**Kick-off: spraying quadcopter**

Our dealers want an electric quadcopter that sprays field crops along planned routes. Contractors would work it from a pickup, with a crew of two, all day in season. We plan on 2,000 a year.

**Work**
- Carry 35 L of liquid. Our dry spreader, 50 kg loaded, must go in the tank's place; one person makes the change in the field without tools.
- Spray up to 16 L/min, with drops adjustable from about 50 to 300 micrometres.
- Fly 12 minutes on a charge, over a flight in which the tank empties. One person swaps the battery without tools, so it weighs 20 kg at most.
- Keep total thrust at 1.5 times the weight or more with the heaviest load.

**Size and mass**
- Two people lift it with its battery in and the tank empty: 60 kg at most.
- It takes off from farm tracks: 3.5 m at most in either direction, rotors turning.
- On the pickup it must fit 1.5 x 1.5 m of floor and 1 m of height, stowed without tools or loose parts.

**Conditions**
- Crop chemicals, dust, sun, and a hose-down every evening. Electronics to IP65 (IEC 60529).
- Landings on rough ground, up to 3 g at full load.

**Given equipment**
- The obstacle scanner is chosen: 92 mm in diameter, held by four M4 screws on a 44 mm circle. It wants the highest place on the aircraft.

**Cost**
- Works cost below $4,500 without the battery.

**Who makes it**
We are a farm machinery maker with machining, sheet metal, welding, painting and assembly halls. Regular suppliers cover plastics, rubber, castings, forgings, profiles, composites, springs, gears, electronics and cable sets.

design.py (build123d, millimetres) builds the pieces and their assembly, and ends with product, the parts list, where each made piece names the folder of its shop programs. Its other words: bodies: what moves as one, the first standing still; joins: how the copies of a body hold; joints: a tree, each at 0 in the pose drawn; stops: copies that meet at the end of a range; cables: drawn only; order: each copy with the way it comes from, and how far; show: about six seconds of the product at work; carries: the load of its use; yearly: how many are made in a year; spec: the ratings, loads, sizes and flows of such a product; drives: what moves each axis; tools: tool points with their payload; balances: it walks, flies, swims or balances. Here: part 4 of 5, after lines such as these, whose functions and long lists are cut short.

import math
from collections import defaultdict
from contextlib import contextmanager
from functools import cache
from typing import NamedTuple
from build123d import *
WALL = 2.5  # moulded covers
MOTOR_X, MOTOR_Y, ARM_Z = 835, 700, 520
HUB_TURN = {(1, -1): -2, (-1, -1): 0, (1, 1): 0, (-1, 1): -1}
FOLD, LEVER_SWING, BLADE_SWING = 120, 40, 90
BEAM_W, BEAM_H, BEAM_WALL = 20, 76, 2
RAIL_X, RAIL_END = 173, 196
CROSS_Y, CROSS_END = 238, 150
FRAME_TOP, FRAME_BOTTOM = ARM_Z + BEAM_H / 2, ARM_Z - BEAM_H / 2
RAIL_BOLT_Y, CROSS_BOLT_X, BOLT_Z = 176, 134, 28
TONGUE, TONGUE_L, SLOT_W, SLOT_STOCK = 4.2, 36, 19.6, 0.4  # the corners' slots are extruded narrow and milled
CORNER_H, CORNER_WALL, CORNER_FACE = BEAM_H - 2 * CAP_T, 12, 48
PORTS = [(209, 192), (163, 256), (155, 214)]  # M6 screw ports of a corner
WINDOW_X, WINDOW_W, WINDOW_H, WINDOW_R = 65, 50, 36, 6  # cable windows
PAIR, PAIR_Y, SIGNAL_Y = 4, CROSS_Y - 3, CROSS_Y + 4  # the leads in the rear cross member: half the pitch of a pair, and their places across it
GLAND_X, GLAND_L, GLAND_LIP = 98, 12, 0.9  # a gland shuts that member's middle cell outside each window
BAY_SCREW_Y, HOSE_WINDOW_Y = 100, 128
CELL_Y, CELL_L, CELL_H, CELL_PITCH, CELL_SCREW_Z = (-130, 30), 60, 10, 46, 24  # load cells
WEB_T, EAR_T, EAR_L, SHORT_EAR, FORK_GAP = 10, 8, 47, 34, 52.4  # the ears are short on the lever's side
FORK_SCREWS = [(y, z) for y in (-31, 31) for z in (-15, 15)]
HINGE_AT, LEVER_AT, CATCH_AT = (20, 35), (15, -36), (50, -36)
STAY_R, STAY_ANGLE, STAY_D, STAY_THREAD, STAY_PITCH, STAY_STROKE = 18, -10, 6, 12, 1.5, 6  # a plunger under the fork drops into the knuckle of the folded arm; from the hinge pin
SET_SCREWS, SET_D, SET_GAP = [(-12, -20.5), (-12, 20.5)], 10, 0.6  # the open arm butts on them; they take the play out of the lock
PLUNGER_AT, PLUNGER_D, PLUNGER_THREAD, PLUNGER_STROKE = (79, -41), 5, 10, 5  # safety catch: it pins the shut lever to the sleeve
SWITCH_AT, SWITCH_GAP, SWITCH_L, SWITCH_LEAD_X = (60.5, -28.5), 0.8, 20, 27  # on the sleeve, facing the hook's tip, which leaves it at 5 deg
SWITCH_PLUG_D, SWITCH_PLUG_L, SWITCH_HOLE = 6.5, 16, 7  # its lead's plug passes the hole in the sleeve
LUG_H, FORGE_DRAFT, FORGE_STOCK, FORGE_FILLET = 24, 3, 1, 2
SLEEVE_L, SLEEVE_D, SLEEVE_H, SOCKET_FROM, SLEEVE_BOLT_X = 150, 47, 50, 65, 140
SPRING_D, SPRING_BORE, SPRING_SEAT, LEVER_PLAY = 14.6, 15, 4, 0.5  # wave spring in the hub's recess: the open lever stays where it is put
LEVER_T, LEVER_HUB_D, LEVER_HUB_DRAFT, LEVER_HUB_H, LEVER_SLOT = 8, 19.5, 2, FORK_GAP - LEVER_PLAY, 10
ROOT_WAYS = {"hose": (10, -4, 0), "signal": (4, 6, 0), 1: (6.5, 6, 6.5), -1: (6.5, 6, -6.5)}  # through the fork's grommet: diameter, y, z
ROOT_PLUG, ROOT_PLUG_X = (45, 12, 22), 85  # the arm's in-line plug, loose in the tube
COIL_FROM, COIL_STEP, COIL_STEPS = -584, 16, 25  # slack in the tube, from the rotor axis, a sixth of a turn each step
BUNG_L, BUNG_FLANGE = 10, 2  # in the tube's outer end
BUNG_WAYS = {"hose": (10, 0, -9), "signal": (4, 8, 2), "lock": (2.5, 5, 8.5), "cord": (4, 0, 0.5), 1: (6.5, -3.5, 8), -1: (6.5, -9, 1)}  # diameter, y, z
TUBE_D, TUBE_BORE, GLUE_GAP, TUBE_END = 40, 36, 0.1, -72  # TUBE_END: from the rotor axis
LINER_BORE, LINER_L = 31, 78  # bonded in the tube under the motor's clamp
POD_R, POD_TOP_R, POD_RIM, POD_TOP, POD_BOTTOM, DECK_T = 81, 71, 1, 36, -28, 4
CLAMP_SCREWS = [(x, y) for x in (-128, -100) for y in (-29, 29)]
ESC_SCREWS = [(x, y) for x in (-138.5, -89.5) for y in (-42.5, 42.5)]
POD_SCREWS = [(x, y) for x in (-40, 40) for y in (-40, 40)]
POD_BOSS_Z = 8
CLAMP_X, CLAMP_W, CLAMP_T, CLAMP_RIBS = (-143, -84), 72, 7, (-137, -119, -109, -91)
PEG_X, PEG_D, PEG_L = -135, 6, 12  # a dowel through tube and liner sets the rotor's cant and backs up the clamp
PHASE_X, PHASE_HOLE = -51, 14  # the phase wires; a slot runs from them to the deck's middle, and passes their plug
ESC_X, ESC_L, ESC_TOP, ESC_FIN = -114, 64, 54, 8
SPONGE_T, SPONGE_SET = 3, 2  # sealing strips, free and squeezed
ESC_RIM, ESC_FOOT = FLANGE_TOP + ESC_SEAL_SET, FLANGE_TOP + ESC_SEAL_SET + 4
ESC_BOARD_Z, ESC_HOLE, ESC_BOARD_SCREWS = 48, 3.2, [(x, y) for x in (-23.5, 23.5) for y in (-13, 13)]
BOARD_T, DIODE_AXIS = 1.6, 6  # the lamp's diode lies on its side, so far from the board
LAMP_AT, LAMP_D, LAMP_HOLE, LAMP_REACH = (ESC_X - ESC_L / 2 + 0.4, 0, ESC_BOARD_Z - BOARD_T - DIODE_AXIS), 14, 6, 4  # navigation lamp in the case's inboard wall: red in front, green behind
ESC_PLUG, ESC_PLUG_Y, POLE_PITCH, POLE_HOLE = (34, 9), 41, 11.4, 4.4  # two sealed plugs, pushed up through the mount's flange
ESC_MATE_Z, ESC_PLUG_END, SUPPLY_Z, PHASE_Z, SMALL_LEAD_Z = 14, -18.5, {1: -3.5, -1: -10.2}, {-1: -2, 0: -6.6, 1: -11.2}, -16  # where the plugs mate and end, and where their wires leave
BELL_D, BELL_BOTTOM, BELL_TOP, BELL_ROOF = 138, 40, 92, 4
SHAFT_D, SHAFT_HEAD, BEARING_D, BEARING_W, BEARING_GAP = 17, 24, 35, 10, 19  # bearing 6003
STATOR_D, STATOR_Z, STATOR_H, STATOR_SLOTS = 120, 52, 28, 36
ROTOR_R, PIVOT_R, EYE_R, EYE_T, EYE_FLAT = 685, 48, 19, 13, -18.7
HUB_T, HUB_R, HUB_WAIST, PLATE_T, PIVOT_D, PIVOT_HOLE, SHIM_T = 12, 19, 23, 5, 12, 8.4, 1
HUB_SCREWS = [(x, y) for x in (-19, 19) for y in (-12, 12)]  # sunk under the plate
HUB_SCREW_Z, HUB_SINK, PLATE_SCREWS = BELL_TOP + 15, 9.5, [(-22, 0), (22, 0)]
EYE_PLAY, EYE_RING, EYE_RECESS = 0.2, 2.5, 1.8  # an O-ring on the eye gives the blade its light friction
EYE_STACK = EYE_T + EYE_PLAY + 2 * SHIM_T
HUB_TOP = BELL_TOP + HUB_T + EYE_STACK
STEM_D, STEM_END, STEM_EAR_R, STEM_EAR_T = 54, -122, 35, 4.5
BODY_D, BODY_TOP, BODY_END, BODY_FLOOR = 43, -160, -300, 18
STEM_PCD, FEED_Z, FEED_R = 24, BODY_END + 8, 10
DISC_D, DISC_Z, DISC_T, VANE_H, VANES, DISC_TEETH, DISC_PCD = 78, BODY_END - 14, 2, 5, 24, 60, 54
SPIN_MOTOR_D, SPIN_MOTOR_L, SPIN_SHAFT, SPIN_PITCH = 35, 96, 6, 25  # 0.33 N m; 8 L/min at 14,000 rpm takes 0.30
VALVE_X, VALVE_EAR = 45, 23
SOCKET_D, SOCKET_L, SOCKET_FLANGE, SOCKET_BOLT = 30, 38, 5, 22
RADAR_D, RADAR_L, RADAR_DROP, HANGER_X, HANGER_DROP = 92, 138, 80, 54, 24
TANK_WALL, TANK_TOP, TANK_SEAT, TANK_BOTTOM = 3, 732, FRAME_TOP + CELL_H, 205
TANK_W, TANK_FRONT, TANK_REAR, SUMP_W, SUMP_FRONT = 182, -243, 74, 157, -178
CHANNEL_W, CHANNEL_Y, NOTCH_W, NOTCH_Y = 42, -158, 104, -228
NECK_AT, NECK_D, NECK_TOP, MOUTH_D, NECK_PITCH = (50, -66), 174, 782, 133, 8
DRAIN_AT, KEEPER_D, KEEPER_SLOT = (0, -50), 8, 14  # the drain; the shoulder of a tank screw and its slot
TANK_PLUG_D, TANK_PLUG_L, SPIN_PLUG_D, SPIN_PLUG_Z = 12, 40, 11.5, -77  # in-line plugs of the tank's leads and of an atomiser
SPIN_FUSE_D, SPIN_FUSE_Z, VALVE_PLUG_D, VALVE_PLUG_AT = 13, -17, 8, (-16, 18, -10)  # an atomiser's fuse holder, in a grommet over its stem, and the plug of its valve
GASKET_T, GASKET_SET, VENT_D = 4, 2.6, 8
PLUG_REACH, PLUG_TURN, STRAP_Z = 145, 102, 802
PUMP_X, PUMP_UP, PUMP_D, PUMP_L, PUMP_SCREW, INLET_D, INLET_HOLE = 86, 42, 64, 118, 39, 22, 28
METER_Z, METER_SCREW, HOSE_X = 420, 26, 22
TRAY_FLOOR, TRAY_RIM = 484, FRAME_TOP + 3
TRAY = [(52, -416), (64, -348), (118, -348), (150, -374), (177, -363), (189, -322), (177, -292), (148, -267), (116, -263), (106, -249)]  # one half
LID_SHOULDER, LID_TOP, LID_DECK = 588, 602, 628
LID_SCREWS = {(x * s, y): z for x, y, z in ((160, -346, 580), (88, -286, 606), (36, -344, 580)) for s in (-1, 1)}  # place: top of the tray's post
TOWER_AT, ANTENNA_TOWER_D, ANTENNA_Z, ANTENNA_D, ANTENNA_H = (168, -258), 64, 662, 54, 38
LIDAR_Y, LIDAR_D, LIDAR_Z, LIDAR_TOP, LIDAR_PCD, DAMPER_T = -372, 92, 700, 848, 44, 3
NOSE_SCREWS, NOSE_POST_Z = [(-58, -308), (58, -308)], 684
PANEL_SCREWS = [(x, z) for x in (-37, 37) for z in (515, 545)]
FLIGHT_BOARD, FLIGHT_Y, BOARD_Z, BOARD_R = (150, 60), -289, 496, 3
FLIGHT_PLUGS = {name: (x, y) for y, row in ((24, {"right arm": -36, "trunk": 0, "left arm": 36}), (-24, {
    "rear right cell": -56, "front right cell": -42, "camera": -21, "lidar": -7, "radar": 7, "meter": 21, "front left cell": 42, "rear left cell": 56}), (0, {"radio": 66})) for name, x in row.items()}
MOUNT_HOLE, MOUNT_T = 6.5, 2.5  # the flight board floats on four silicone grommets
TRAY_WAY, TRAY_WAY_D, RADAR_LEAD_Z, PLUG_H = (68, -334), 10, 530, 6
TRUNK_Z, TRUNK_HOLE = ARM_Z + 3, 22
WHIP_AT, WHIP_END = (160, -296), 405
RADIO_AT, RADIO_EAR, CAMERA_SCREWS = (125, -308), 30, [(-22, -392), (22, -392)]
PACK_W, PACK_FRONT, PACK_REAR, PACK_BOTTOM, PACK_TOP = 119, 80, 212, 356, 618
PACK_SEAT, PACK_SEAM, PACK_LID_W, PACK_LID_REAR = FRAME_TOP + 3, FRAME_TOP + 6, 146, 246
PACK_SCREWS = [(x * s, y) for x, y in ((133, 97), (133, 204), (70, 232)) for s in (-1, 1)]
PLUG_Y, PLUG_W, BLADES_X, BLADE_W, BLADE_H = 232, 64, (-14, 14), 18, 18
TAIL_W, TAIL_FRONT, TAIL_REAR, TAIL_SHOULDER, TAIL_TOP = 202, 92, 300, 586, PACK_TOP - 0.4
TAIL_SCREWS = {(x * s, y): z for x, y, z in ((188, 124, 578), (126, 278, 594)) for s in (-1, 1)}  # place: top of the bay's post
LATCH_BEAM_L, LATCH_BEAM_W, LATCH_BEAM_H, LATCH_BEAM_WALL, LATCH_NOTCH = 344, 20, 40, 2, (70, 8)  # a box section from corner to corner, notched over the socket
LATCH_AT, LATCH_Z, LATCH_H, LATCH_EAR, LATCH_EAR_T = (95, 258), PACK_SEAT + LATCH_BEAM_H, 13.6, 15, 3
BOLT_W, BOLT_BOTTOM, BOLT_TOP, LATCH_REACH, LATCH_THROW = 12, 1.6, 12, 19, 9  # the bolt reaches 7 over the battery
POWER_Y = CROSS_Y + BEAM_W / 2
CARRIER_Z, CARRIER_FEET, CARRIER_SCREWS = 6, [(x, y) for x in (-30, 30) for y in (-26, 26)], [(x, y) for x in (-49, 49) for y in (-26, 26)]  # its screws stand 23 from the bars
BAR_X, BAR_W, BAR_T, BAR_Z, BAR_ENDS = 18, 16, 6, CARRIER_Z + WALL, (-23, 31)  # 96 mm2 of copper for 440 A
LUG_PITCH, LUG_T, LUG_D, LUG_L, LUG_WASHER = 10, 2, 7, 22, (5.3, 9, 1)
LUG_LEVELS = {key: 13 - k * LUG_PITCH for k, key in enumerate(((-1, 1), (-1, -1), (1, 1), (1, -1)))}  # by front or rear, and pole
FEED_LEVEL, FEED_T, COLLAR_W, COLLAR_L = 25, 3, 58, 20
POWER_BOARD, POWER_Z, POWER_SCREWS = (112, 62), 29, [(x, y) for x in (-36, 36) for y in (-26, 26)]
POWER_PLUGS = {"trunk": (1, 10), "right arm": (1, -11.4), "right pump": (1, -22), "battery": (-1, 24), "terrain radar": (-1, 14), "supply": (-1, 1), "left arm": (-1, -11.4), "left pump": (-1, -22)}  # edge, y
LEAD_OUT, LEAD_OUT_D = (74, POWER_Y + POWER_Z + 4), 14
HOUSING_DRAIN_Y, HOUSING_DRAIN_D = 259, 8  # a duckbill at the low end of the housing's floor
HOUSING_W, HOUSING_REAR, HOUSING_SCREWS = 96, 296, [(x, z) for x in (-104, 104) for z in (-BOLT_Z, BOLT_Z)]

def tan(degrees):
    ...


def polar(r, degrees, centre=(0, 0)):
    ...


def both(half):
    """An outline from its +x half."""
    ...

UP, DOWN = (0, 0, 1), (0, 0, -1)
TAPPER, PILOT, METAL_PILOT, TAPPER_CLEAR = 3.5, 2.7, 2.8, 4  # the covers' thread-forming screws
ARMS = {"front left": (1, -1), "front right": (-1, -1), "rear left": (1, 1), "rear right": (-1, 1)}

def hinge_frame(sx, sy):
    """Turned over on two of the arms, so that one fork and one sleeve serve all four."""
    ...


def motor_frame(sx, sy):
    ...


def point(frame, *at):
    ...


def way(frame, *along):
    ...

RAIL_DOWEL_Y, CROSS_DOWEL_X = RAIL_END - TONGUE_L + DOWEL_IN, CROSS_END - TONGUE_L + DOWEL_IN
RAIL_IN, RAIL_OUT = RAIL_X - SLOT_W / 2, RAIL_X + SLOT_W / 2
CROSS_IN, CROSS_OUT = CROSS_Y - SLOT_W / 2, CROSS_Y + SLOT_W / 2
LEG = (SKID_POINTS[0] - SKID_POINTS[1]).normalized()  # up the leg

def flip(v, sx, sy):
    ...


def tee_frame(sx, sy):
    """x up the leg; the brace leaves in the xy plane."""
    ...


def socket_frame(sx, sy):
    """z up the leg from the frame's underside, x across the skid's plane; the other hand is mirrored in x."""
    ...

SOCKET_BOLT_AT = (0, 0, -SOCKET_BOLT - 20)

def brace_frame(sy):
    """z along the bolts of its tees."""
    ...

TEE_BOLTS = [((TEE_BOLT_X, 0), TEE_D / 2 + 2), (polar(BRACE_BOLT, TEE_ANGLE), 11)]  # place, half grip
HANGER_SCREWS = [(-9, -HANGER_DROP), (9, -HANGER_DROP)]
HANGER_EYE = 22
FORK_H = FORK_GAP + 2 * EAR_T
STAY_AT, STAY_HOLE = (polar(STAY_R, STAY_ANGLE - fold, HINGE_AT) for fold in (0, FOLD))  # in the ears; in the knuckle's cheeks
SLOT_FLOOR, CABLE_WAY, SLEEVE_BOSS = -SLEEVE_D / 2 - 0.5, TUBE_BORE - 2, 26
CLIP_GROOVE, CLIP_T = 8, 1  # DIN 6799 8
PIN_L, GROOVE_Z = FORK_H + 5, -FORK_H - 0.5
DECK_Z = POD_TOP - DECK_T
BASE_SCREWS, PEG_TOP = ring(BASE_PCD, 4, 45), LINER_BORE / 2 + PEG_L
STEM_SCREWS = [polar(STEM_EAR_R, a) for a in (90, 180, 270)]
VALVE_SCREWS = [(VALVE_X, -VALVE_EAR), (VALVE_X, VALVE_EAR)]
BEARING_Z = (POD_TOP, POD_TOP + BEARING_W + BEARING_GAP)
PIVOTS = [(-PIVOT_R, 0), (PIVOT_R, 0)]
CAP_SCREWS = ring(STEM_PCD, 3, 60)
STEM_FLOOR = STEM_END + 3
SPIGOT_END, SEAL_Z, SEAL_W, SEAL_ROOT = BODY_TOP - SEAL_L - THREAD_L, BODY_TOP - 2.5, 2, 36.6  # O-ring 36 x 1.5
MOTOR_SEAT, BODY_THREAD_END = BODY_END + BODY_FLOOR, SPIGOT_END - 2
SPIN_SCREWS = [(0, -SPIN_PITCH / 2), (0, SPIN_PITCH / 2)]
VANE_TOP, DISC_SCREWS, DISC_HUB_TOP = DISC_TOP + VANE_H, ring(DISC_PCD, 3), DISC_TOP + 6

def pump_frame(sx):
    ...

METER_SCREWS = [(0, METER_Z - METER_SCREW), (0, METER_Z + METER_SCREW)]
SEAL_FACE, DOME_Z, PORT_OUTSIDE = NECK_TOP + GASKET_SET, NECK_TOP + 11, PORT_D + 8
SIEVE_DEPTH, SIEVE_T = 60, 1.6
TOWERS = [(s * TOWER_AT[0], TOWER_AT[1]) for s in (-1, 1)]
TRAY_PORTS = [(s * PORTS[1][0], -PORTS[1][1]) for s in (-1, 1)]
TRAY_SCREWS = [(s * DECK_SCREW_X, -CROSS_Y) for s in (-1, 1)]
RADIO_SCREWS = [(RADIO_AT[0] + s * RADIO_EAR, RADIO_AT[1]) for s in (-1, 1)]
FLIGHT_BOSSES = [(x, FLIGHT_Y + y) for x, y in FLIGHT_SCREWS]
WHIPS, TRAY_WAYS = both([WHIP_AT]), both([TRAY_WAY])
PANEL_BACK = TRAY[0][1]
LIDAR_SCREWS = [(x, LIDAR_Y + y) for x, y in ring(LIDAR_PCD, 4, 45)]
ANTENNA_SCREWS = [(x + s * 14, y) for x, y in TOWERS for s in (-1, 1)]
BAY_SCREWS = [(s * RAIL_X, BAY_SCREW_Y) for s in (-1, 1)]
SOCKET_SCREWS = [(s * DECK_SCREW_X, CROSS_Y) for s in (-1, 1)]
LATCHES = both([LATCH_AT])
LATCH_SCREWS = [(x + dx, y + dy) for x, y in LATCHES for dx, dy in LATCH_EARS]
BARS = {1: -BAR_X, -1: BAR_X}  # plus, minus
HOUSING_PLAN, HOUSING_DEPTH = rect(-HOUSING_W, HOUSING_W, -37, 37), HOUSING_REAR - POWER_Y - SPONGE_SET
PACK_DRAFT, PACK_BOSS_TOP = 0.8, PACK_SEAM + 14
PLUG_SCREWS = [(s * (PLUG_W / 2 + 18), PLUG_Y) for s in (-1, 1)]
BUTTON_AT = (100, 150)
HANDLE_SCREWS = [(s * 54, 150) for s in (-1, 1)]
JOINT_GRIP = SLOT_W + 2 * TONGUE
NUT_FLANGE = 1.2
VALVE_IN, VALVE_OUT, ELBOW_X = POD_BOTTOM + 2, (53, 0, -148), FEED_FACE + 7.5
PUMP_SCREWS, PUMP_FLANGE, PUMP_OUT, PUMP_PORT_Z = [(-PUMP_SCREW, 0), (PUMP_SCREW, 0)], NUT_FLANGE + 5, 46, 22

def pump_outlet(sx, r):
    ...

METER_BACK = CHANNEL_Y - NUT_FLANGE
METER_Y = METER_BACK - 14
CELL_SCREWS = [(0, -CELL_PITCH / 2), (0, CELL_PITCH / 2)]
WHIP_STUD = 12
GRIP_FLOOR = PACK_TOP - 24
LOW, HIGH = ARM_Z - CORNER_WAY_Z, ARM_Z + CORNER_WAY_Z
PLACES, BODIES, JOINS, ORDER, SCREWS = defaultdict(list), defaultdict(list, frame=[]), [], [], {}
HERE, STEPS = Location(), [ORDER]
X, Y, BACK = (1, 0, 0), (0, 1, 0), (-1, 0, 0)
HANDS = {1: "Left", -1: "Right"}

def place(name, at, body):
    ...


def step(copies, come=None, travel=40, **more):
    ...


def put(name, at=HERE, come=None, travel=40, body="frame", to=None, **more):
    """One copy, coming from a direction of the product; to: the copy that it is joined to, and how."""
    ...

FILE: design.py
@contextmanager
def group(name, come, travel, **more):
    """What is built aside and then put in as one."""
    STEPS.append([])
    yield
    ORDER.append({"group": name, "steps": STEPS.pop()})
    step([f"@{name}"], come, travel, **more)


def seat(frame, at, out):
    return frame * Plane(at, z_dir=out).location


def fasten(name, frame, spots, out, travel, body="frame"):
    copies = [place(name, seat(frame, at, out), body) for at in spots]
    step(copies, way(frame, *out), travel)
    return copies


def screw(standard, d, length, frame, spots, out=UP, body="frame", well=0):
    """Screws whose heads bear at spots and face out."""
    size = f"{d}x{length}" if standard == "TAPPING" else f"M{d}x{length}"
    name = {"ISO4762": "Cap screw", "ISO7380": "Button screw", "ISO10642": "Countersunk screw", "TAPPING": "Tapping screw"}[standard] + " " + size
    SCREWS[name] = {"bought": f"{standard} {size}", "material": "stainless steel 304", "finish": "blackened steel"}
    return fasten(name, frame, spots, out, length + 2 + well, body)


def tapper(length, spots, z, out=UP, frame=HERE, body="frame"):
    return screw("TAPPING", TAPPER, length, frame, level(spots, z), out, body)


def bolt(standard, d, length, frame, spots, out, grip, body="frame"):
    screw(standard, d, length, frame, spots, out, body)
    fasten(f"Lock nut M{d}", frame, [Vector(at) - Vector(out) * grip for at in spots], -Vector(out), length - grip + 1, body)


def level(spots, z):
    return [(x, y, z) for x, y in spots]


def build_skid(sx):
    put(f"{HANDS[sx]} skid", Rot(0, 0, 180 * (sx < 0)))
    for sy in (-1, 1):
        tee, socket, leg = tee_frame(sx, sy), socket_frame(sx, sy), tuple(flip(LEG, sx, sy))
        put("Brace tee", tee, leg, 300)
        bolt("ISO4762", 4, 40, tee, [(*TEE_BOLTS[0][0], TEE_BOLTS[0][1])], UP, 2 * TEE_BOLTS[0][1])
        put("Leg socket A" if sx == sy else "Leg socket B", socket, leg, 60)
        bolt("ISO4762", 5, 40, socket, [(SOCKET_D / 2 + 1, 0, SOCKET_BOLT_AT[2])], X, SOCKET_D + 2)


def build_landing_gear():
    build_skid(-1)
    for sy, name in ((-1, "Front brace"), (1, "Rear brace")):
        put(name, brace_frame(sy), X)
    hang = Pos(brace_frame(1).position) * Plane.YZ.location
    for s in (-1, 1):
        put("Radar hanger", hang * Pos(0, 0, s * HANGER_X), X, 280)
        bolt("ISO4762", 4, 30, hang, [(HANGER_EYE / 2, 0, s * HANGER_X)], X, HANGER_EYE)
    with group("left skid", X, 40):
        build_skid(1)
    for sx, sy in ARMS.values():
        bolt("ISO4762", 4, 30, tee_frame(sx, sy), [(*TEE_BOLTS[1][0], TEE_BOLTS[1][1])], UP, 2 * TEE_BOLTS[1][1])
    put("Terrain radar", hang, DOWN, 30)
    for s in (-1, 1):
        screw("ISO4762", 4, 12, hang, level(HANGER_SCREWS, s * (HANGER_X + 2)), (0, 0, s))


def corner_frame(sx, sy):
    return Pos(0, 0, ARM_Z) * Rot(180 * (sy < 0), 180 * (sx < 0), 0)


def pin_beam(beam_copy, ends, out):
    """Spring pins through corners and beam; ends: {corner: place on its outer face}."""
    for corner_copy, at in ends.items():
        for pin in fasten("Spring pin", HERE, [(*at, ARM_Z + z) for z in (-BOLT_Z, BOLT_Z)], out, JOINT_GRIP + 2):
            JOINS.extend([pin, part, "press"] for part in (corner_copy, beam_copy))


def build_frame_side(sx):
    rail, corners = put(f"{HANDS[sx]} rail", Pos(sx * RAIL_X, 0, ARM_Z) * Rot(0, 0, 90)), {}
    put("Window grommet", Plane((sx * (RAIL_X - BEAM_W / 2), HOSE_WINDOW_Y, ARM_Z), Y, (-sx, 0, 0)).location, (-sx, 0, 0), 8)
    for sy in (-1, 1):
        corners[sy] = put(f"{HANDS[sx]} corner", corner_frame(sx, sy), (0, sy, 0), TONGUE_L + 4)
        pin_beam(rail, {corners[sy]: (sx * (RAIL_OUT + TONGUE), sy * RAIL_DOWEL_Y)}, (sx, 0, 0))
        bolt("ISO7380", 6, 40, HERE, [(sx * (RAIL_OUT + TONGUE), sy * RAIL_BOLT_Y, ARM_Z + z) for z in (-BOLT_Z, BOLT_Z)], (sx, 0, 0), JOINT_GRIP)
    return corners


def put_caps(side):
    for sx, sy in ARMS.values():
        put("Corner cap", corner_frame(sx, sy) * Pos(0, 0, CORNER_H / 2 if side * sx * sy > 0 else -BEAM_H / 2), (0, 0, side), 10)


def all_corners(ports):
    return [(sx * x, sy * y) for sx, sy in ARMS.values() for x, y in ports]


def build_frame():
    with group("frame", UP, 40):
        corners = {-1: build_frame_side(-1)}
        members = {sy: put("Cross member", Pos(0, sy * CROSS_Y, ARM_Z) * Rot(0, 0, 180 * (sy < 0)), X, TONGUE_L + 4) for sy in (-1, 1)}
        with group("left side", X, TONGUE_L + 4):
            corners[1] = build_frame_side(1)
        for sy in (-1, 1):
            pin_beam(members[sy], {corners[s][sy]: (s * CROSS_DOWEL_X, sy * (CROSS_OUT + TONGUE)) for s in (-1, 1)}, (0, sy, 0))
            bolt("ISO7380", 6, 40, HERE, [(s * CROSS_BOLT_X, sy * (CROSS_OUT + TONGUE), ARM_Z + z) for s in (-1, 1) for z in (-BOLT_Z, BOLT_Z)], (0, sy, 0), JOINT_GRIP)
            for s in (-1, 1):
                if sy > 0:
                    put(f"{HANDS[s]} gland", to=(members[sy], "press"), path=[[s * (WINDOW_X - GLAND_X - GLAND_L / 2), 0, 0], [0, 2 * BEAM_W, 0]])  # in at the window
                put("Window grommet", Plane((s * WINDOW_X, sy * (CROSS_Y + BEAM_W / 2), ARM_Z), X, (0, sy, 0)).location, (0, sy, 0), 8)
        put_caps(-1)
    screw("ISO7380", 6, 20, HERE, level(all_corners(PORTS), FRAME_BOTTOM - SOCKET_FLANGE), DOWN)
    put_caps(1)
    screw("ISO7380", 6, 16, HERE, level(all_corners(PORTS[:1]) + [(s * PORTS[2][0], -PORTS[2][1]) for s in (-1, 1)], FRAME_TOP))


JOINTS, STOPS, DRIVES = [], [], []


def joint(name, on, frame, at=(0, 0, 0), axis=UP, kind="hinge", moves=None, **more):
    JOINTS.append({"name": name, "type": kind, "on": on, "moves": moves or name, "at": point(frame, *at), "axis": way(frame, *axis), **more})


def drive(name, by, rated, peak, rpm):
    DRIVES.append({"joint": name, "by": by, "rated": rated, "peak": peak, "speed": 6 * rpm, "brake": False})


def spin(sx, sy):
    """1: anticlockwise from above."""
    return 1 if sx == sy else -1


def hub_angle(sx, sy):
    aft = way(motor_frame(sx, sy).inverse(), *Y)
    return math.degrees(math.atan2(aft[1], aft[0])) + HUB_TURN[sx, sy]


def blades_stowed(arm, aside=45):
    """The hub across the arm and both blades lying inward; the rear ones stand aside while the front arms pass."""
    sx, sy = ARMS[arm]
    return {f"{arm} rotor": round(90 - hub_angle(sx, sy)) - sx * aside * (sy > 0), f"{arm} blade 1": BLADE_SWING, f"{arm} blade 2": -BLADE_SWING}


def pin_joint(hinge, at):
    """A hinge pin from above and its clip underneath."""
    upright = hinge * Pos(*at) * Rot(180 * (way(hinge, *UP)[2] < 0), 0, 0) * Pos(0, 0, FORK_H / 2)
    put("Hinge pin", upright, way(upright, *UP), PIN_L + 2)
    put("Hinge clip", upright * Pos(0, 0, GROOVE_Z - CLIP_T) * Rot(0, 0, 180), way(hinge, *X), 14)


def build_motor(arm, m, rotor_at):
    body, rotor, up, down = f"{arm} arm", f"{arm} rotor", way(m, *UP), way(m, *DOWN)
    base = put("Motor base", m, body=body)
    inner_rings = []
    for z in reversed(BEARING_Z):
        rings = [place("Bearing outer ring", m * Pos(0, 0, z), body), place("Bearing inner ring", m * Pos(0, 0, z), rotor)]
        step(rings, down, 45)
        JOINS.append([rings[0], base, "press"])
        inner_rings.append(rings[1])
        if z > POD_TOP:
            put("Outer spacer", m * Pos(0, 0, z - BEARING_GAP), down, 35, body)
            put("Inner spacer", m * Pos(0, 0, z - BEARING_GAP), down, 35, rotor)
    stator = put("Stator", m, up, 45, body, (base, "glue"))
    with group(f"{arm} mount", down, 20):
        mount = put("Motor mount", m, body=body)
        put("Mount dowel", m * Pos(PEG_X, 0, PEG_TOP - PEG_L), up, PEG_L + 2, body, (mount, "press"))
    screw("ISO4762", 6, 20, m, level(BASE_SCREWS, DECK_Z), DOWN, body)
    put("Phase grommet", m, down, 40, body, (mount, "press"))
    with group(f"{arm} bell", up, 60):
        bell = put("Motor bell", rotor_at, body=rotor)
        magnets = put("Magnet ring", rotor_at, down, 45, rotor, (bell, "glue"))
        shaft = put("Motor shaft", rotor_at, up, 60, rotor, (bell, "press"))
    JOINS.extend([ring, shaft, "press"] for ring in inner_rings)
    put("Shaft washer", m * Pos(0, 0, POD_TOP - 4), down, 15, rotor)
    screw("ISO4762", 8, 20, m, [(0, 0, POD_TOP - 4)], DOWN, rotor)  # with threadlocker; it carries the lift, and no torque
    joint(rotor, body, m, (0, 0, BEARING_Z[1]))
    drive(rotor, [stator, magnets], 14, 25, 2400)
    return mount


def build_atomiser(arm, m):
    body, disc, up, down = f"{arm} arm", f"{arm} disc", way(m, *UP), way(m, *DOWN)
    grommet = put("Fuse grommet", seat(m, (0, 0, POD_BOTTOM), DOWN), down, 8, body)
    put("Atomiser fuse", seat(m, (0, 0, SPIN_FUSE_Z), DOWN), down, 20, body, (grommet, "press"))
    with group(f"{arm} atomiser", down, 35):
        put("Atomiser body", m, body=body)
        motor = [place("Atomiser motor", m, body), place("Atomiser rotor", m, disc)]
        step(motor, up, 160)
        screw("ISO4762", 3, 22, m, level(SPIN_SCREWS, BODY_END), DOWN, body)
        put("Feed elbow", m, way(m, *X), 10, body)
        with group(f"{arm} atomiser cap", up, 20):
            cap = put("Atomiser cap", m, body=body)
            put("Lead grommet", m * Pos(0, 0, STEM_END), up, 12, body, (cap, "press"))
            put("Atomiser seal", m * Pos(0, 0, SEAL_Z), down, 15, body)
        put("Atomiser stem", m, up, 10, body)
        screw("ISO4762", 4, 10, m, level(CAP_SCREWS, STEM_FLOOR), UP, body)
        put("Atomiser plug", seat(m, (0, 0, SPIN_PLUG_Z), DOWN), up, 100, body)
    tapper(13, STEM_SCREWS, POD_BOTTOM - STEM_EAR_T, DOWN, m, body)
    put("Spray valve", m, down, 10, body)
    tapper(13, VALVE_SCREWS, POD_BOTTOM - 3, DOWN, m, body)
    with group(f"{arm} disc", down, 20):
        put("Atomiser disc", m, body=disc)
        put("Disc cover", m, up, 10, disc)
        screw("TAPPING", 2.2, 6.5, m, level(DISC_SCREWS, VANE_TOP + DISC_T), UP, disc)
    put("Disc washer", m * Pos(0, 0, DISC_Z - 0.8), down, 10, disc)
    fasten("Lock nut M4", m, [(0, 0, DISC_Z - 0.8)], DOWN, 8, disc)
    joint(disc, body, m, (0, 0, MOTOR_SEAT))
    drive(disc, motor, 0.33, 0.4, 14000)


def build_propeller(arm, rotor_at):
    rotor, up = f"{arm} rotor", way(rotor_at, *UP)
    hub = put("Propeller hub", rotor_at, up, 10, rotor)
    screw("ISO4762", 5, 25, rotor_at, level(HUB_SCREWS, HUB_SCREW_Z), UP, rotor, well=HUB_TOP - HUB_SCREW_Z)
    for k, turn in ((1, 0), (2, 180)):
        name, pivot = f"{arm} blade {k}", rotor_at * Rot(0, 0, turn) * Pos(PIVOT_R, 0, BELL_TOP + HUB_T)
        put("Blade bush", pivot, up, 20, rotor)
        put("Blade shim", pivot, up, 20, rotor)
        wing = put("CCW blade" if spin(*ARMS[arm]) > 0 else "CW blade", pivot * Pos(0, 0, SHIM_T + EYE_T / 2), up, 20, name)
        friction = put("Blade ring", pivot * Pos(0, 0, EYE_STACK - SHIM_T - (EYE_RECESS + EYE_PLAY) / 2), up, 10, rotor)
        put("Blade shim", pivot * Pos(0, 0, EYE_STACK - SHIM_T), up, 10, rotor)
        joint(name, rotor, pivot, range=[-BLADE_SWING, BLADE_SWING], holds_by=[friction, wing], after={rotor: blades_stowed(arm)[rotor]})
        STOPS.extend({"joint": name, "at": s * BLADE_SWING, "between": [wing, hub]} for s in (-1, 1))
    put("Hub plate", rotor_at * Pos(0, 0, HUB_TOP), up, 10, rotor)
    screw("ISO4762", 5, 16, rotor_at, level(PLATE_SCREWS, HUB_TOP + PLATE_T), UP, rotor)
    screw("ISO7380", 8, 30, rotor_at, level(PIVOTS, HUB_TOP + PLATE_T), UP, rotor)


def build_controller(arm, m, mount):
    body, up, down, under = f"{arm} arm", way(m, *UP), way(m, *DOWN), m * Pos(ESC_X, 0, ESC_BOARD_Z)
    put("Controller seal", m, up, 25, body, (mount, "glue"))
    with group(f"{arm} controller", up, 25):
        case = put("Controller case", m, body=body)
        put("Thermal pad", under, down, 50, body, (case, "glue"))
        pcb = put("Controller board", under * Rot(180, 0, 0), down, 50, body)
        sockets = {kind: put(f"{kind} socket", m, down, 50, body, (pcb, "solder")) for kind in ("Supply", "Phase")}
        screw("ISO4762", 3, 6, under, level(ESC_BOARD_SCREWS, -BOARD_T), DOWN, body)
        put(f"{arm.split()[0].capitalize()} lamp lens", seat(m, LAMP_AT, (-1, 0, 0)), way(m, -1, 0, 0), LAMP_REACH + 2, body, (case, "glue"))  # bedded in sealant
    screw("ISO4762", 3, 10, m, level(ESC_SCREWS, ESC_FOOT), UP, body)
    for kind, socket in sockets.items():
        put(f"{kind} plug", m, down, 40, body, (socket, "press"))


def build_lock(arm, h, top):
    """The lever, and on the sleeve's lug the plunger that pins it from above and the switch that sees its hook from below."""
    body, pivot, pin = f"{arm} arm", h * Pos(*LEVER_AT), f"{arm} plunger"
    with group(f"{arm} lever", way(h, 0.4, -1, 0), 40, turn={"at": point(pivot, 0, 0, 0), "axis": way(h, *DOWN), "angle": 25}):
        lever = put("Lock lever", pivot * Pos(0, 0, LEVER_PLAY / 2), body=f"{arm} lever")
        spring = put("Lever spring", pivot * Pos(0, 0, -FORK_GAP / 2), way(h, *DOWN), 10, f"{arm} lever")
    pin_joint(h, LEVER_AT)
    lug = seat(h, (*PLUNGER_AT, top * LUG_H / 2), (0, 0, top))
    plunger = [place("Plunger body", lug, body), place("Plunger pin", lug, pin)]
    step(plunger, way(lug, *UP), 15)
    joint(pin, body, lug, kind="slide", range=[0, PLUNGER_STROKE], holds_by=plunger)  # its own spring drives it home
    STOPS.extend({"joint": pin, "at": at, "between": plunger[::-1]} for at in (0, PLUNGER_STROKE))
    face = seat(h, (*SWITCH_AT, LEVER_PLAY / 2 - top * (LEVER_T / 2 + SWITCH_GAP)), (0, 0, -top))
    switch = put("Lock switch", face, way(face, *UP), 10, body)
    fasten("Switch nut", h, [(*SWITCH_AT, -top * LUG_H / 2)], (0, 0, -top), SWITCH_L, body)
    put("Switch plug", face * Pos(0, 0, SWITCH_L), way(face, *UP), 8, body, (switch, "press"))
    return lever, spring


def build_stay(arm, h, top, folded):
    """The plunger under the fork that holds the folded arm; it is pulled to open the arm."""
    name, ear = f"{arm} stay", seat(h, (*STAY_AT, -top * FORK_H / 2), (0, 0, -top))
    plunger = [place("Stay body", ear, "frame"), place("Stay pin", ear, name)]
    step(plunger, way(ear, *UP), 15)
    joint(name, "frame", ear, axis=DOWN, kind="slide", range=[0, STAY_STROKE], after=folded, holds_by=plunger)  # its own spring drives it in
    STOPS.extend({"joint": name, "at": at, "between": plunger[::-1]} for at in (0, STAY_STROKE))


def build_arm(arm):
    sx, sy = ARMS[arm]
    h, m, body = hinge_frame(sx, sy), motor_frame(sx, sy), f"{arm} arm"
    out, up, down, rotor_at = way(h, *X), way(m, *UP), way(m, *DOWN), m * Rot(0, 0, hub_angle(sx, sy))
    along_arm = Plane.YZ.location
    with group(f"{arm} fork", out, 10):
        fork = put("Hinge fork", h)
        put("Rear root grommet" if sy > 0 else "Front root grommet", h * along_arm, way(h, *BACK), WEB_T + 2, to=(fork, "press"))
    screw("ISO10642", 8, 20, h, [(0, y, z) for y, z in FORK_SCREWS], X)
    butt = fasten("Stop screw", h, [(SET_GAP, *at) for at in SET_SCREWS], X, 12)[0]
    with group(body, out, 45):
        sleeve = put("Hinge sleeve", h, body=body)
        for s in (-1, 1):
            put("Hinge bush", seat(h, (*HINGE_AT, s * SLEEVE_H / 2), (0, 0, s)), way(h, 0, 0, s), 15, body, (sleeve, "press"))
        catch = put("Catch pin", h * Pos(*CATCH_AT, -LUG_H / 2), way(h, *UP), 30, body, (sleeve, "press"))
        with group(f"{arm} tube", out, 90):
            tube = put(f"{arm.capitalize()} tube", m, body=body, to=(sleeve, "glue"))
            liner = put("Tube liner", m * Pos(TUBE_END - LINER_L, 0, 0) * along_arm, out, LINER_L + 2, body, (tube, "glue"))
            put("Tube bung", m * Pos(TUBE_END, 0, 0) * along_arm, out, BUNG_L + 2, body, (liner, "press"))
        top = 1 if sx != sy else -1
        for s in (-1, 1):  # they end in the tube's wall, and leave its bore to the leads
            screw("ISO4762", 5, 8, h, [(SLEEVE_BOLT_X, 0, s * SLEEVE_BOSS)], (0, 0, s), body)
        put("Root plug", h * Pos(ROOT_PLUG_X, 0, 0) * along_arm, way(h, *BACK), ROOT_PLUG_X + ROOT_PLUG[0] + 2, body)
        put("Switch grommet", seat(h, (SWITCH_LEAD_X, -SLEEVE_D / 2, 0), (0, -1, 0)), way(h, 0, -1, 0), 6, body, (sleeve, "press"))
        with group(f"{arm} motor", up, 25):
            mount = build_motor(arm, m, rotor_at)
        cap = put("Clamp cap", m, down, 25, body)
        JOINS.extend([half, tube, "clamp"] for half in (mount, cap))
        screw("ISO4762", 5, 20, m, level(CLAMP_SCREWS, -POD_RIM - CLAMP_T), DOWN, body)
        build_controller(arm, m, mount)
        if sy > 0:
            put("Valve plug", seat(m, VALVE_PLUG_AT, X), down, 20, body)
        put("Rear pod cover" if sy > 0 else "Front pod cover", m, down, 40, body)
        screw("ISO4762", 4, 14, m, level(POD_SCREWS, POD_BOSS_Z - 3), DOWN, body)
        if sy > 0:
            build_atomiser(arm, m)
    pin_joint(h, HINGE_AT)
    lever, spring = build_lock(arm, h, top)
    side = arm.split()[1]
    after = {f"{arm} plunger": PLUNGER_STROKE, f"{arm} lever": LEVER_SWING, **blades_stowed(f"rear {side}"), **blades_stowed(f"front {side}")}
    if sy > 0:
        after |= {f"front {side} plunger": PLUNGER_STROKE, f"front {side} lever": LEVER_SWING, f"front {side} fold": FOLD}
    joint(f"{arm} lever", "frame", h, (*LEVER_AT, 0), axis=DOWN, range=[0, LEVER_SWING], after={f"{arm} plunger": PLUNGER_STROKE}, holds_by=[spring, fork])
    # The hook holds the open arm; the folded one is held between its heel and the stay, which bears 165 N of a rear arm's weight
    joint(f"{arm} fold", "frame", h, (*HINGE_AT, 0), moves=body, range=[0, FOLD], after=after, holds_by=[lever, catch])
    build_stay(arm, h, top, after | {f"{arm} fold": FOLD})
    STOPS.extend([{"joint": f"{arm} lever", "at": 0, "between": [lever, catch]}, {"joint": f"{arm} lever", "at": LEVER_SWING, "between": [lever, fork]},
                  {"joint": f"{arm} fold", "at": 0, "between": [sleeve, butt]}, {"joint": f"{arm} fold", "at": FOLD, "between": [sleeve, fork]}])
    build_propeller(arm, rotor_at)


def build_load_cells():
    cells = []
    for sx in (-1, 1):
        for y in CELL_Y:
            at = Pos(sx * RAIL_X, y, FRAME_TOP) * Rot(0, 0, 180 * (sx < 0))
            cells.append(put("Load cell", at, UP, 10))
            tapper(13, CELL_SCREWS, 4, frame=at)
    return cells

PUMP_PLUG = (SUMP_W + TANK_PLUG_D / 2 + 1, -60, 456)  # under the rail, pointing forward
METER_PLUG = Plane((20, METER_BACK - 62, METER_Z + 22), z_dir=(1, -1, 1))


def build_tank(cells):
    """Goes in after the covers: with four thumb screws, three plugs and two push-in hoses undone, it lifts out for rinsing or for the spreader."""
    with group("tank", UP, 460):
        tank = put("Tank")
        drain = seat(HERE, (*DRAIN_AT, TANK_BOTTOM), DOWN)
        put("Drain plug", drain, DOWN, 12, to=(put("Tank grommet", drain, DOWN, 10, to=(tank, "press")), "press"))
        for sx, side in ((1, "left"), (-1, "right")):
            at = pump_frame(sx)
            JOINS.extend([nut, tank, "crimp"] for nut in fasten("Rivet nut", at, level(PUMP_SCREWS, 0), UP, 20))
            put("Tank grommet", at, way(at, *UP), 10)
            unit = [place(f"{side.capitalize()} pump", at, "frame"), place(f"{side.capitalize()} impeller", at, f"{side} pump")]
            step(unit, way(at, *UP), 30)
            screw("ISO4762", 5, 16, at, level(PUMP_SCREWS, PUMP_FLANGE))
            joint(f"{side} pump", "frame", at, (0, 0, 40))
            drive(f"{side} pump", unit, 0.12, 0.25, 9000)
        JOINS.extend([nut, tank, "crimp"] for nut in fasten("Rivet nut", HERE, [(x, CHANNEL_Y, z) for x, z in METER_SCREWS], (0, -1, 0), 20))
        put("Flow meter", HERE, (0, -1, 0), 50)
        screw("ISO4762", 5, 16, HERE, [(x, METER_BACK - 5, z) for x, z in METER_SCREWS], (0, -1, 0))
        for sx in (-1, 1):
            JOINS.extend([nut, tank, "crimp"] for nut in fasten("Rivet nut", HERE, [(sx * TANK_W, y, FRAME_TOP + CELL_SCREW_Z) for y in CELL_Y], (sx, 0, 0), 20))
    JOINS.extend([tank, cell, "rests"] for cell in cells)
    for sx in (-1, 1):
        fasten("Tank screw", HERE, [(sx * (TANK_W + NUT_FLANGE), y, FRAME_TOP + CELL_SCREW_Z) for y in CELL_Y], (sx, 0, 0), 20)
        put("Tank plug", seat(HERE, flip(Vector(PUMP_PLUG), sx, 1), (0, -1, 0)), (sx, 0, 0), 20)
    put("Tank plug", METER_PLUG.location, DOWN, 20)
    put("Spreader plug", HERE, DOWN, 20)


def build_filler():
    neck, tank = Pos(*NECK_AT), "Tank-1"
    put("Fill sieve", neck * Pos(0, 0, NECK_TOP), UP, SIEVE_DEPTH + 5, to=(tank, "rests"))
    with group("cap", UP, 25, lead=NECK_PITCH, at=[*NECK_AT, NECK_TOP]):
        cap = put("Tank cap", neck, body="cap")
        gasket = put("Cap gasket", neck * Pos(0, 0, SEAL_FACE - GASKET_T), DOWN, 25, "cap")
        strap = neck * Pos(0, 0, STRAP_Z) * Rot(0, 0, PLUG_TURN)
        plug = put("Fill plug", strap, UP, 15, "cap", (cap, "press"))
        put("Tank vent", strap * Pos(PLUG_REACH, 0, 0), DOWN, 10, "cap", (plug, "press"))
    joint("cap", "frame", neck, (0, 0, NECK_TOP), kind="screw", pitch=NECK_PITCH, range=[0, 720], comes_out=True, holds_by=[gasket, tank])


def build_front():
    with group("tray", (0, -1, 0), 40):
        tray = put("Housing tray")
        put("Front radar", HERE, (0, -1, 0), 10)
        bolt("ISO4762", 4, 14, HERE, [(x, PANEL_BACK - 4, z) for x, z in PANEL_SCREWS], (0, -1, 0), 4 + WALL + 1)
        put("Camera", HERE, DOWN, 30)
        screw("ISO4762", 4, 8, HERE, level(CAMERA_SCREWS, TRAY_FLOOR + WALL))
        fasten("Floor grommet", HERE, level(TRAY_WAYS, TRAY_FLOOR), DOWN, 8)
        wall = TRAY[-1][1] - WALL - 0.7
        fasten("Trunk grommet", HERE, [(s * WINDOW_X, wall, TRUNK_Z) for s in (-1, 1)], (0, -1, 0), 8)
        step([place("Link antenna", Pos(*at, TRAY_FLOOR), "frame") for at in WHIPS], DOWN, WHIP_STUD + 2)
        fasten("Lock nut M6", HERE, level(WHIPS, TRAY_FLOOR + WALL), UP, WHIP_STUD)
        with group("flight board", UP, 80):
            put("Flight board", Pos(0, FLIGHT_Y, BOARD_Z))
            step([place("Board damper", Pos(*at, BOARD_Z - MOUNT_T), "frame") for at in FLIGHT_BOSSES], DOWN, 10)
        tapper(13, FLIGHT_BOSSES, BOARD_Z + BOARD_T + MOUNT_T)
        put("Radio", Pos(*RADIO_AT, BOARD_Z), UP, 80)
        tapper(9.5, RADIO_SCREWS, BOARD_Z + 2)
    screw("ISO7380", 6, 20, HERE, level(TRAY_PORTS, TRAY_RIM))
    tapper(9.5, TRAY_SCREWS, TRAY_RIM)
    put("Lid seal", HERE, UP, 10, to=(tray, "glue"))
    with group("lid", UP, 80):
        put("Housing lid")
        put("Lidar damper", Pos(0, LIDAR_Y, LIDAR_Z), UP, 10)
        put("Lidar", HERE, UP, 10)
        screw("ISO4762", 4, 12, HERE, level(LIDAR_SCREWS, LIDAR_Z - WALL), DOWN)
        for at in TOWERS:
            put("Antenna", Pos(*at, ANTENNA_Z), UP, 10)
        screw("ISO4762", 4, 10, HERE, level(ANTENNA_SCREWS, ANTENNA_Z - WALL), DOWN)
    screw("TAPPING", TAPPER, 16, HERE, [(*at, z - WALL) for at, z in LID_SCREWS.items()], DOWN, well=LID_DECK - TRAY_FLOOR)


REAR_FACE = Plane((0, POWER_Y, ARM_Z), BACK, Y).location


def lug_frame(sx, sy, pole):
    """Two lugs share a screw: the one from the far side lies on top."""
    far = sx * BARS[pole] > 0
    return REAR_FACE * Pos(BARS[pole], LUG_LEVELS[sy, pole], BAR_Z + BAR_T + LUG_T * far) * Rot(0, 0, 180 * (sx > 0))


def build_latches():
    """On a beam of their own, which is screwed to the rear corners; the tail only covers them."""
    with group("latch beam", UP, 20):
        carrier = put("Latch beam", Pos(0, LATCH_AT[1], PACK_SEAT))
        JOINS.extend([nut, carrier, "crimp"] for nut in fasten("Rivet nut", HERE, level(LATCH_SCREWS, LATCH_Z), UP, 20))
    screw("ISO7380", 6, 20, HERE, level(both(PORTS[1:2]), PACK_SEAT + LATCH_BEAM_WALL))
    bolts = []
    for at, side in zip(LATCHES, ("left", "right")):
        name, top = f"{side} latch", Pos(*at, LATCH_Z)
        latch = [place("Latch case", top, "frame"), place("Latch bolt", top, name)]
        step(latch, UP, 10)
        joint(name, "frame", top, (0, 0, LATCH_H / 2), Y, "slide", range=[0, LATCH_THROW], holds_by=latch)  # its own spring drives it home
        STOPS.extend({"joint": name, "at": end, "between": latch[::-1]} for end in (0, LATCH_THROW))
        bolts.append(latch[1])
    screw("ISO7380", 5, 12, HERE, level(LATCH_SCREWS, LATCH_Z + NUT_FLANGE + LATCH_EAR_T))
    return bolts


def build_rear():
    face, rear = REAR_FACE, way(REAR_FACE, *UP)
    carrier = put("Bar carrier", face, rear, 10)
    tapper(16, CARRIER_SCREWS, BAR_Z, frame=face)
    for x in BARS.values():
        put("Bus bar", face * Pos(x, 0, BAR_Z), rear, 10, to=(carrier, "glue"))
    for sy, pole in LUG_LEVELS:
        for sx in (pole, -pole):
            put("Cable lug", lug_frame(sx, sy, pole), rear, 10)
    studs, top = [(BARS[pole], y) for (_, pole), y in LUG_LEVELS.items()], BAR_Z + BAR_T + 2 * LUG_T
    fasten("Lug washer", face, level(studs, top), UP, 10)
    screw("ISO7380", 5, 12, face, level(studs, top + LUG_WASHER[2]))
    put("Battery bay", HERE, UP, 100)
    screw("ISO7380", 6, 20, HERE, level(both(PORTS[2:]), PACK_SEAT))
    tapper(9.5, BAY_SCREWS, PACK_SEAT)
    with group("socket", UP, 30):
        socket = put("Battery socket")
        put("Feed collar", HERE, DOWN, 25, to=(socket, "press"))
    tapper(13, SOCKET_SCREWS, PACK_SEAT + 2)
    screw("ISO4762", 6, 10, face, [(x, FEED_LEVEL, BAR_Z + BAR_T + FEED_T) for x in BARS.values()])
    put("Distribution board", face * Pos(0, 0, POWER_Z), rear, 10)
    tapper(13, POWER_SCREWS, POWER_Z + BOARD_T, frame=face)
    put("Housing seal", face, rear, 35, to=("Cross member-2", "glue"))
    with group("rear housing", rear, 45):
        housing = put("Rear housing", face * Pos(0, 0, SPONGE_SET))
        fasten("Housing grommet", HERE, [(s * LEAD_OUT[0], LEAD_OUT[1], ARM_Z + HOUSING_PLAN[0][1] + 0.7) for s in (-1, 1)], DOWN, 8)
        put("Housing drain", seat(HERE, (0, HOUSING_DRAIN_Y, ARM_Z + HOUSING_PLAN[0][1] + 0.2), DOWN), DOWN, 8, to=(housing, "press"))
    tapper(13, HOUSING_SCREWS, SPONGE_SET + 3, frame=face)
    bolts = build_latches()
    put("Tail cover", HERE, UP, 30)
    screw("TAPPING", TAPPER, 16, HERE, [(*at, z - WALL) for at, z in TAIL_SCREWS.items()], DOWN, well=TAIL_TOP - FRAME_TOP)
    return bolts


def build_battery(bolts):
    with group("battery", UP, 260, aside=dict.fromkeys(bolts, [0, LATCH_THROW, 0])):  # it pushes them back by their ramps
        case = put("Battery case", body="battery")
        put("Cell pack", HERE, UP, 220, "battery", (case, "glue"))
        put("Battery plug", HERE, UP, 20, "battery")
        tapper(13, PLUG_SCREWS, PACK_BOSS_TOP + 3, body="battery")
        with group("battery lid", UP, 40):
            lid = put("Battery lid", body="battery")
            put("Battery handle", HERE, UP, 30, "battery")
            screw("ISO4762", 4, 10, HERE, level(HANDLE_SCREWS, GRIP_FLOOR - WALL), DOWN, "battery")
            put("Battery button", Pos(*BUTTON_AT, PACK_TOP), UP, 25, "battery")
            fasten("Button nut", HERE, [(*BUTTON_AT, PACK_TOP - WALL)], DOWN, 22, "battery")
        tapper(13, PACK_SCREWS, PACK_BOSS_TOP + WALL, body="battery")
    joint("battery", "frame", Pos(0, (PACK_FRONT + PACK_REAR) / 2, PACK_SEAT), kind="slide", range=[0, 220], comes_out=True, holds_by=[bolts[1], lid],
          after={"left latch": LATCH_THROW, "right latch": LATCH_THROW, "cap": 180})
    STOPS.append({"joint": "battery", "at": 0, "between": [case, "Battery bay-1"]})


build_landing_gear()
build_frame()
for name in ARMS:
    build_arm(name)
LOAD_CELLS = build_load_cells()
build_front()
LATCH_BOLTS = build_rear()
put("Nose cover", HERE, UP, 350)
tapper(13, NOSE_SCREWS, NOSE_POST_Z + WALL)
build_tank(LOAD_CELLS)
build_battery(LATCH_BOLTS)
build_filler()


def copies(name, shape):
    return [at * shape for at in PLACES[name]]



# Rails
#   66.6 V, 160 A in the hover with a full tank, 440 A peak: cell pack (protection board, precharge, fuse; its button cuts the pack, and so does an open pilot pin)
#     - 25 mm2 pair - shrouded plug - blades and tails of the socket - two bus bars - lugs of the arms' pairs. The boards carry none of it.
#   66.6 V, 11 A peak, behind a 15 A fuse: 1.5 mm2 pair from the socket's tails to the distribution board, which fuses each branch.
#   12 V, 3.3 A for the sensors: a converter on the distribution board - trunk - flight board - a resettable fuse for each lead.
#   12 V, 1 A for the flight computer and the radio alone: a second converter there; the sensors' rail stands in for it through a diode.
#   12 V, 1 A for gates, valve and lock switch: a converter on each controller board. 3.3 V: a step-down converter on the flight board and on each controller board.
# Drives
#   Four rotor motors, 35 A from the pack in the hover, 105 A peak: controller board in the pod, which measures and limits the current of each phase; 10 mm2 pair and signal lead
#     (the motors' own CAN bus, and a pulse throttle in reserve) through frame, hinge, root plug and tube to its supply plug; three phase wires to its phase plug. No encoders or brakes.
#   Two atomisers, 10 A and 12 A peak on a low pack, driver built in: a 1.5 mm2 lead each from the 120 A poles of a rear supply plug, through a 15 A fuse and a 20 A plug in the stem;
#     its third core, the speed signal, and the valve's lead, 0.3 A, come from that plug's small pins.
#   Two pumps, 2.2 A and 4.7 A peak on a low pack, driver built in: a 0.75 mm2 lead each from an 8 A plug on the distribution board, behind 6.3 A fuses; the spreader's capped plug hangs on a branch of the right one.
# Inputs
#   Lidar, front radar, camera, flow meter, four load cells: a lead each to the flight board, on the second CAN bus; the terrain radar and the battery (charge, current, cell voltages,
#     temperatures) join that bus at the distribution board, which also sends the pack's voltage up the trunk. Video and the lidar's points go to the radio by Ethernet.
#   Four lock switches: a plugged lead each along the tube to the arm's controller. Two RTK and two link antennas: coaxial leads to the radio, which carries the pilot's stop.

CABLES = []
RED, BLACK_LEAD, HOSE = "#a02020 rubber", "black rubber", "#1c1c1c rubber"


def run(points, body="frame", frame=HERE):
    return [(body, Vector(point(frame, *at))) for at in points]


def cable(d, finish, corners, bend=3.2):
    """Straight runs between corners that are rounded to so many diameters."""
    ways = [(b - a).normalized() for (_, a), (_, b) in zip(corners, corners[1:])]
    marks = [(*corners[0], ways[0])]
    for (body, at), come, go in zip(corners[1:], ways, ways[1:]):
        reach = max(bend * d * tan(come.get_angle(go) / 2), d / 2)
        marks += [(body, at - come * reach, come), (body, at + go * reach, go)]
    marks.append((*corners[-1], ways[-1]))
    CABLES.append({"d": d, "finish": finish, "through": [[body, tuple(at), tuple(along)] for body, at, along in marks]})


def mirrored(sx, points):
    return run([(sx * x, y, z) for x, y, z in points])


def in_hinge(arm, lead, *xs, body=None, lift=0):
    """Places on the line that a lead takes through the fork's grommet, or so much above it."""
    sx, sy = ARMS[arm]
    _, y, z = ROOT_WAYS[lead]
    return run([(x, y, (z + lift) * (-1 if sx == sy else 1)) for x in xs], body or f"{arm} arm", hinge_frame(sx, sy))


def through_hinge(arm, lead, start, lift=0):
    """From inside the corner to the root plug's place; it bends beside the hinge pin."""
    entry = in_hinge(arm, lead, start, body="frame", lift=lift) + in_hinge(arm, lead, -WEB_T - 4, body="frame") * bool(lift)
    return entry + in_hinge(arm, lead, HINGE_AT[0] - 6, body="frame") + in_hinge(arm, lead, HINGE_AT[0] + 6, ROOT_PLUG_X)


def in_pod(arm, points):
    return run(points, f"{arm} arm", motor_frame(*ARMS[arm]))


def to_bung(lead):
    return [(TUBE_END - LINER_L + 10, *BUNG_WAYS[lead][1:])]


def coil(lead):
    """Four loose turns in the arm tube. The fold draws 61 mm of each lead, which a shock cord on the root plug takes back, and 82 of the hose, whose turns are heat-set and spring back."""
    d, y, z = BUNG_WAYS[lead]
    end = math.degrees(math.atan2(z, y))
    steps = [-0.5, *range(1, COIL_STEPS), COIL_STEPS + 0.5]  # longer at both ends, to ease in and out
    turns = [(COIL_FROM + COIL_STEP * x, *polar(TUBE_BORE / 2 - 0.42 * d, end + 60 * (k - COIL_STEPS + 0.5))) for k, x in enumerate(steps)]
    return turns + to_bung(lead)


PLUG_FACE, ROOT_PLUG_END = ESC_X + ESC_PLUG[0] / 2, ROOT_PLUG_X + ROOT_PLUG[0]


def to_controller(lead, turn, level_there):
    """Out of the bung, and round to the supply plug."""
    return [(turn, *BUNG_WAYS[lead][1:]), (turn, ESC_PLUG_Y, level_there), (PLUG_FACE, ESC_PLUG_Y, level_there)]


def to_flight(plug, z):
    x, y = FLIGHT_PLUGS[plug]
    return run([(x, FLIGHT_Y + y, z), (x, FLIGHT_Y + y, BOARD_Z + BOARD_T + PLUG_H)])


def from_hub(plug, reach, *onward):
    """Out of a plug at the distribution board's edge, so far from the middle; onward: x outward, y, z."""
    edge, z = POWER_PLUGS[plug]
    return mirrored(-edge, [(POWER_BOARD[0] / 2, LEAD_OUT[1], ARM_Z + z), (reach, LEAD_OUT[1], ARM_Z + z), *onward])


def wire_arm(arm):
    """The frame's leads are fed in at the fork, lugs first; the arm's are fed in at the pod, root plug first."""
    sx, sy = ARMS[arm]
    side, h, down, rear = arm.split()[1], hinge_frame(sx, sy), 1 if sx == sy else -1, sy > 0
    for k, finish in ((1, RED), (-1, BLACK_LEAD)):
        z, lug = (LOW if rear else HIGH) + PAIR * k, point(lug_frame(sx, sy, k), LUG_L, 0, LUG_D / 2)
        way_out = [(168, PAIR_Y, z)] if rear else [(RAIL_X - 3, PAIR_Y, z), (RAIL_X - 3, -208, z)]
        over_hose = (-32, 4 * k + 2) if rear else (-24, 0)
        cable(6.5, finish, run([lug]) + mirrored(sx, [(50, lug[1], (lug[2] + z) / 2), (78, PAIR_Y, z), *way_out]) + through_hinge(arm, k, *over_hose), bend=3)
        cable(6.5, finish, in_hinge(arm, k, ROOT_PLUG_END, ROOT_PLUG_END + 10) + in_pod(arm, coil(k) + to_controller(k, -48, SUPPLY_Z[k])))
    for k, z in PHASE_Z.items():
        bundled = polar(2.7, 120 * k, (PHASE_X, 0))
        cable(4.5, BLACK_LEAD, in_pod(arm, [(PLUG_FACE, -ESC_PLUG_Y, z), (-57, -ESC_PLUG_Y, z), (*bundled, z), (*bundled, STATOR_Z - 4)]))
    if rear:
        cable(4, BLACK_LEAD, from_hub(f"{side} arm", 82, (82, SIGNAL_Y, LOW), (168, SIGNAL_Y, LOW)) + through_hinge(arm, "signal", -32, 7))
    else:
        cable(4, BLACK_LEAD, to_flight(f"{side} arm", TRUNK_Z - 3)[::-1] + mirrored(sx, [(WINDOW_X + 1, -269, TRUNK_Z - 3), (WINDOW_X + 1, -CROSS_Y - 2, TRUNK_Z - 3), (168, -CROSS_Y, HIGH - 2)])
              + through_hinge(arm, "signal", -34))
    cable(4, BLACK_LEAD, in_hinge(arm, "signal", ROOT_PLUG_END, ROOT_PLUG_END + 10) + in_pod(arm, coil("signal") + to_controller("signal", -56, SMALL_LEAD_Z)))
    cord = [(COIL_FROM, 0, 0), *to_bung("cord"), (TUBE_END + BUNG_FLANGE + 2, *BUNG_WAYS["cord"][1:])]  # knotted behind the bung; it pulls with 20 N
    cable(4, "black fabric", run([(ROOT_PLUG_END, 2.5, 0)], f"{arm} arm", h) + in_pod(arm, cord))
    (x, y), end = SWITCH_AT, LEVER_T / 2 + SWITCH_GAP + SWITCH_L + SWITCH_PLUG_L
    switch = [(x, y, LEVER_PLAY / 2 + down * end), (x, y, down * (end + 10)), (x - 17, y, down * (end + 10)), (x - 17, y, down * 17), (SWITCH_LEAD_X, y - 2, down * 17), (SWITCH_LEAD_X, y - 2, 0),
              (SWITCH_LEAD_X, -11.5, 0), (SOCKET_FROM, -11, -down * 7), (SLEEVE_BOLT_X + 16, -9, -down * 9)]
    cable(2.5, BLACK_LEAD, run(switch, f"{arm} arm", h) + in_pod(arm, [(COIL_FROM, 2, 3), (TUBE_END - LINER_L - 30, 2, 3), *to_bung("lock"), *to_controller("lock", -60, SMALL_LEAD_Z)]))


def wire_spray(sx):
    side, arm, pump_at = HANDS[sx].lower(), f"rear {HANDS[sx].lower()}", pump_frame(sx)
    outlet = [pump_outlet(sx, r) for r in (PUMP_OUT, PUMP_OUT + 60)]
    cable(10, HOSE, run(outlet, frame=pump_at) + mirrored(sx, [(HOSE_X, METER_Y, METER_Z - 60), (HOSE_X, METER_Y, METER_Z - 30)]))
    cable(10, HOSE, mirrored(sx, [(HOSE_X, METER_Y, METER_Z + 30), (HOSE_X, METER_Y, 490), (56, -208, 505), (122, -196, 468), (164, -130, 468), (164, 20, 468), (140, 66, 480), (146, 100, LOW),
                                  (RAIL_X - 2, 146, LOW), (RAIL_X - 2, 212, LOW)]) + through_hinge(arm, "hose", -24) + in_hinge(arm, "hose", ROOT_PLUG_END + 8)
          + in_pod(arm, coil("hose") + [(-44, *BUNG_WAYS["hose"][1:]), (-6, 0, 7), (VALVE_X, 0, 7), (VALVE_X, 0, VALVE_IN)]), bend=3)
    cable(8, HOSE, in_pod(arm, [VALVE_OUT, (VALVE_OUT[0], 0, -180), (ELBOW_X, 0, -222), (ELBOW_X, 0, FEED_Z + 16)]))
    from_plug = [(PLUG_FACE, ESC_PLUG_Y, SMALL_LEAD_Z), (-70, ESC_PLUG_Y, SMALL_LEAD_Z)]
    cable(5, BLACK_LEAD, in_pod(arm, [*from_plug, (-42, 26, -17), (-22, 15, -1.5), (0, 0, -1.5), (0, 0, SPIN_FUSE_Z)]), bend=3)
    for start, end in ((SPIN_FUSE_Z, SPIN_PLUG_Z), (SPIN_PLUG_Z, MOTOR_SEAT + SPIN_MOTOR_L)):
        cable(5, BLACK_LEAD, in_pod(arm, [(0, 0, start - TANK_PLUG_L), (0, 0, end)]))
    x, y, z = VALVE_PLUG_AT
    cable(2.5, BLACK_LEAD, in_pod(arm, [*from_plug, (-45, 24, -12), (x - 8, y, z), VALVE_PLUG_AT]))
    cable(2.5, BLACK_LEAD, in_pod(arm, [(x + TANK_PLUG_L, y, z), (x + TANK_PLUG_L + 6, y, z), (VALVE_X, 7.6, z), (VALVE_X, 7.6, POD_BOTTOM)]))
    (x, y), (px, py, pz) = LEAD_OUT, PUMP_PLUG
    cable(4, BLACK_LEAD, from_hub(f"{side} pump", x - 2.1, (x - 2.1, y, 464), (134, 214, 464), (134, 90, 462), (px, 30, pz), PUMP_PLUG))
    cable(4, BLACK_LEAD, mirrored(sx, [(px, py - TANK_PLUG_L, pz), (px, -126, pz), (116, -188, 440), (104, -183, 300)]) + run([(sx * 10, 56, 70), (sx * 10, PUMP_D / 2 - 1.5, 70)], frame=pump_at))
    for k, (cell, y) in enumerate(zip(("front", "rear"), CELL_Y)):
        along = [(RAIL_X - 7, y - CELL_L / 2, FRAME_TOP + 2), (RAIL_X - 7, y - CELL_L / 2 - 8, FRAME_TOP + 2)]
        gap = [(160, y - CELL_L / 2 - 30, FRAME_TOP + 2), (160, -110, 530), (150, -150, 530)] if k else [(140, -186, FRAME_TOP + 2)]
        x, y = polar(1.5, 150 - 120 * k, TRAY_WAY)
        cable(2.5, BLACK_LEAD, mirrored(sx, along + gap + [(100 + 3 * k, -214, 520), (90 + 3 * k, -220, 474), (x, y, 474), (x, y, 524 + 4 * k)]) + to_flight(f"{cell} {side} cell", 524 + 4 * k))
    x, y = TOWER_AT
    cable(3, BLACK_LEAD, mirrored(sx, [(x, y, ANTENNA_Z), (x, y, 576), (138, -294, 574)]) + run([(RADIO_AT[0] + 10 * sx, RADIO_AT[1] + 8, z) for z in (548, BOARD_Z + 18)]))
    cable(8, RED if sx > 0 else BLACK_LEAD, run([(sx * BLADES_X[1], PLUG_Y - 9, 586), (sx * BLADES_X[1], 196, 577)], "battery"))
    x, y = WHIP_AT
    cable(2.5, BLACK_LEAD, mirrored(sx, [(x, y, TRAY_FLOOR + WHIP_STUD), (x, y, 542)]) + run([(RADIO_AT[0] + 18 * sx, RADIO_AT[1] + 8, z) for z in (542, BOARD_Z + 18)]))
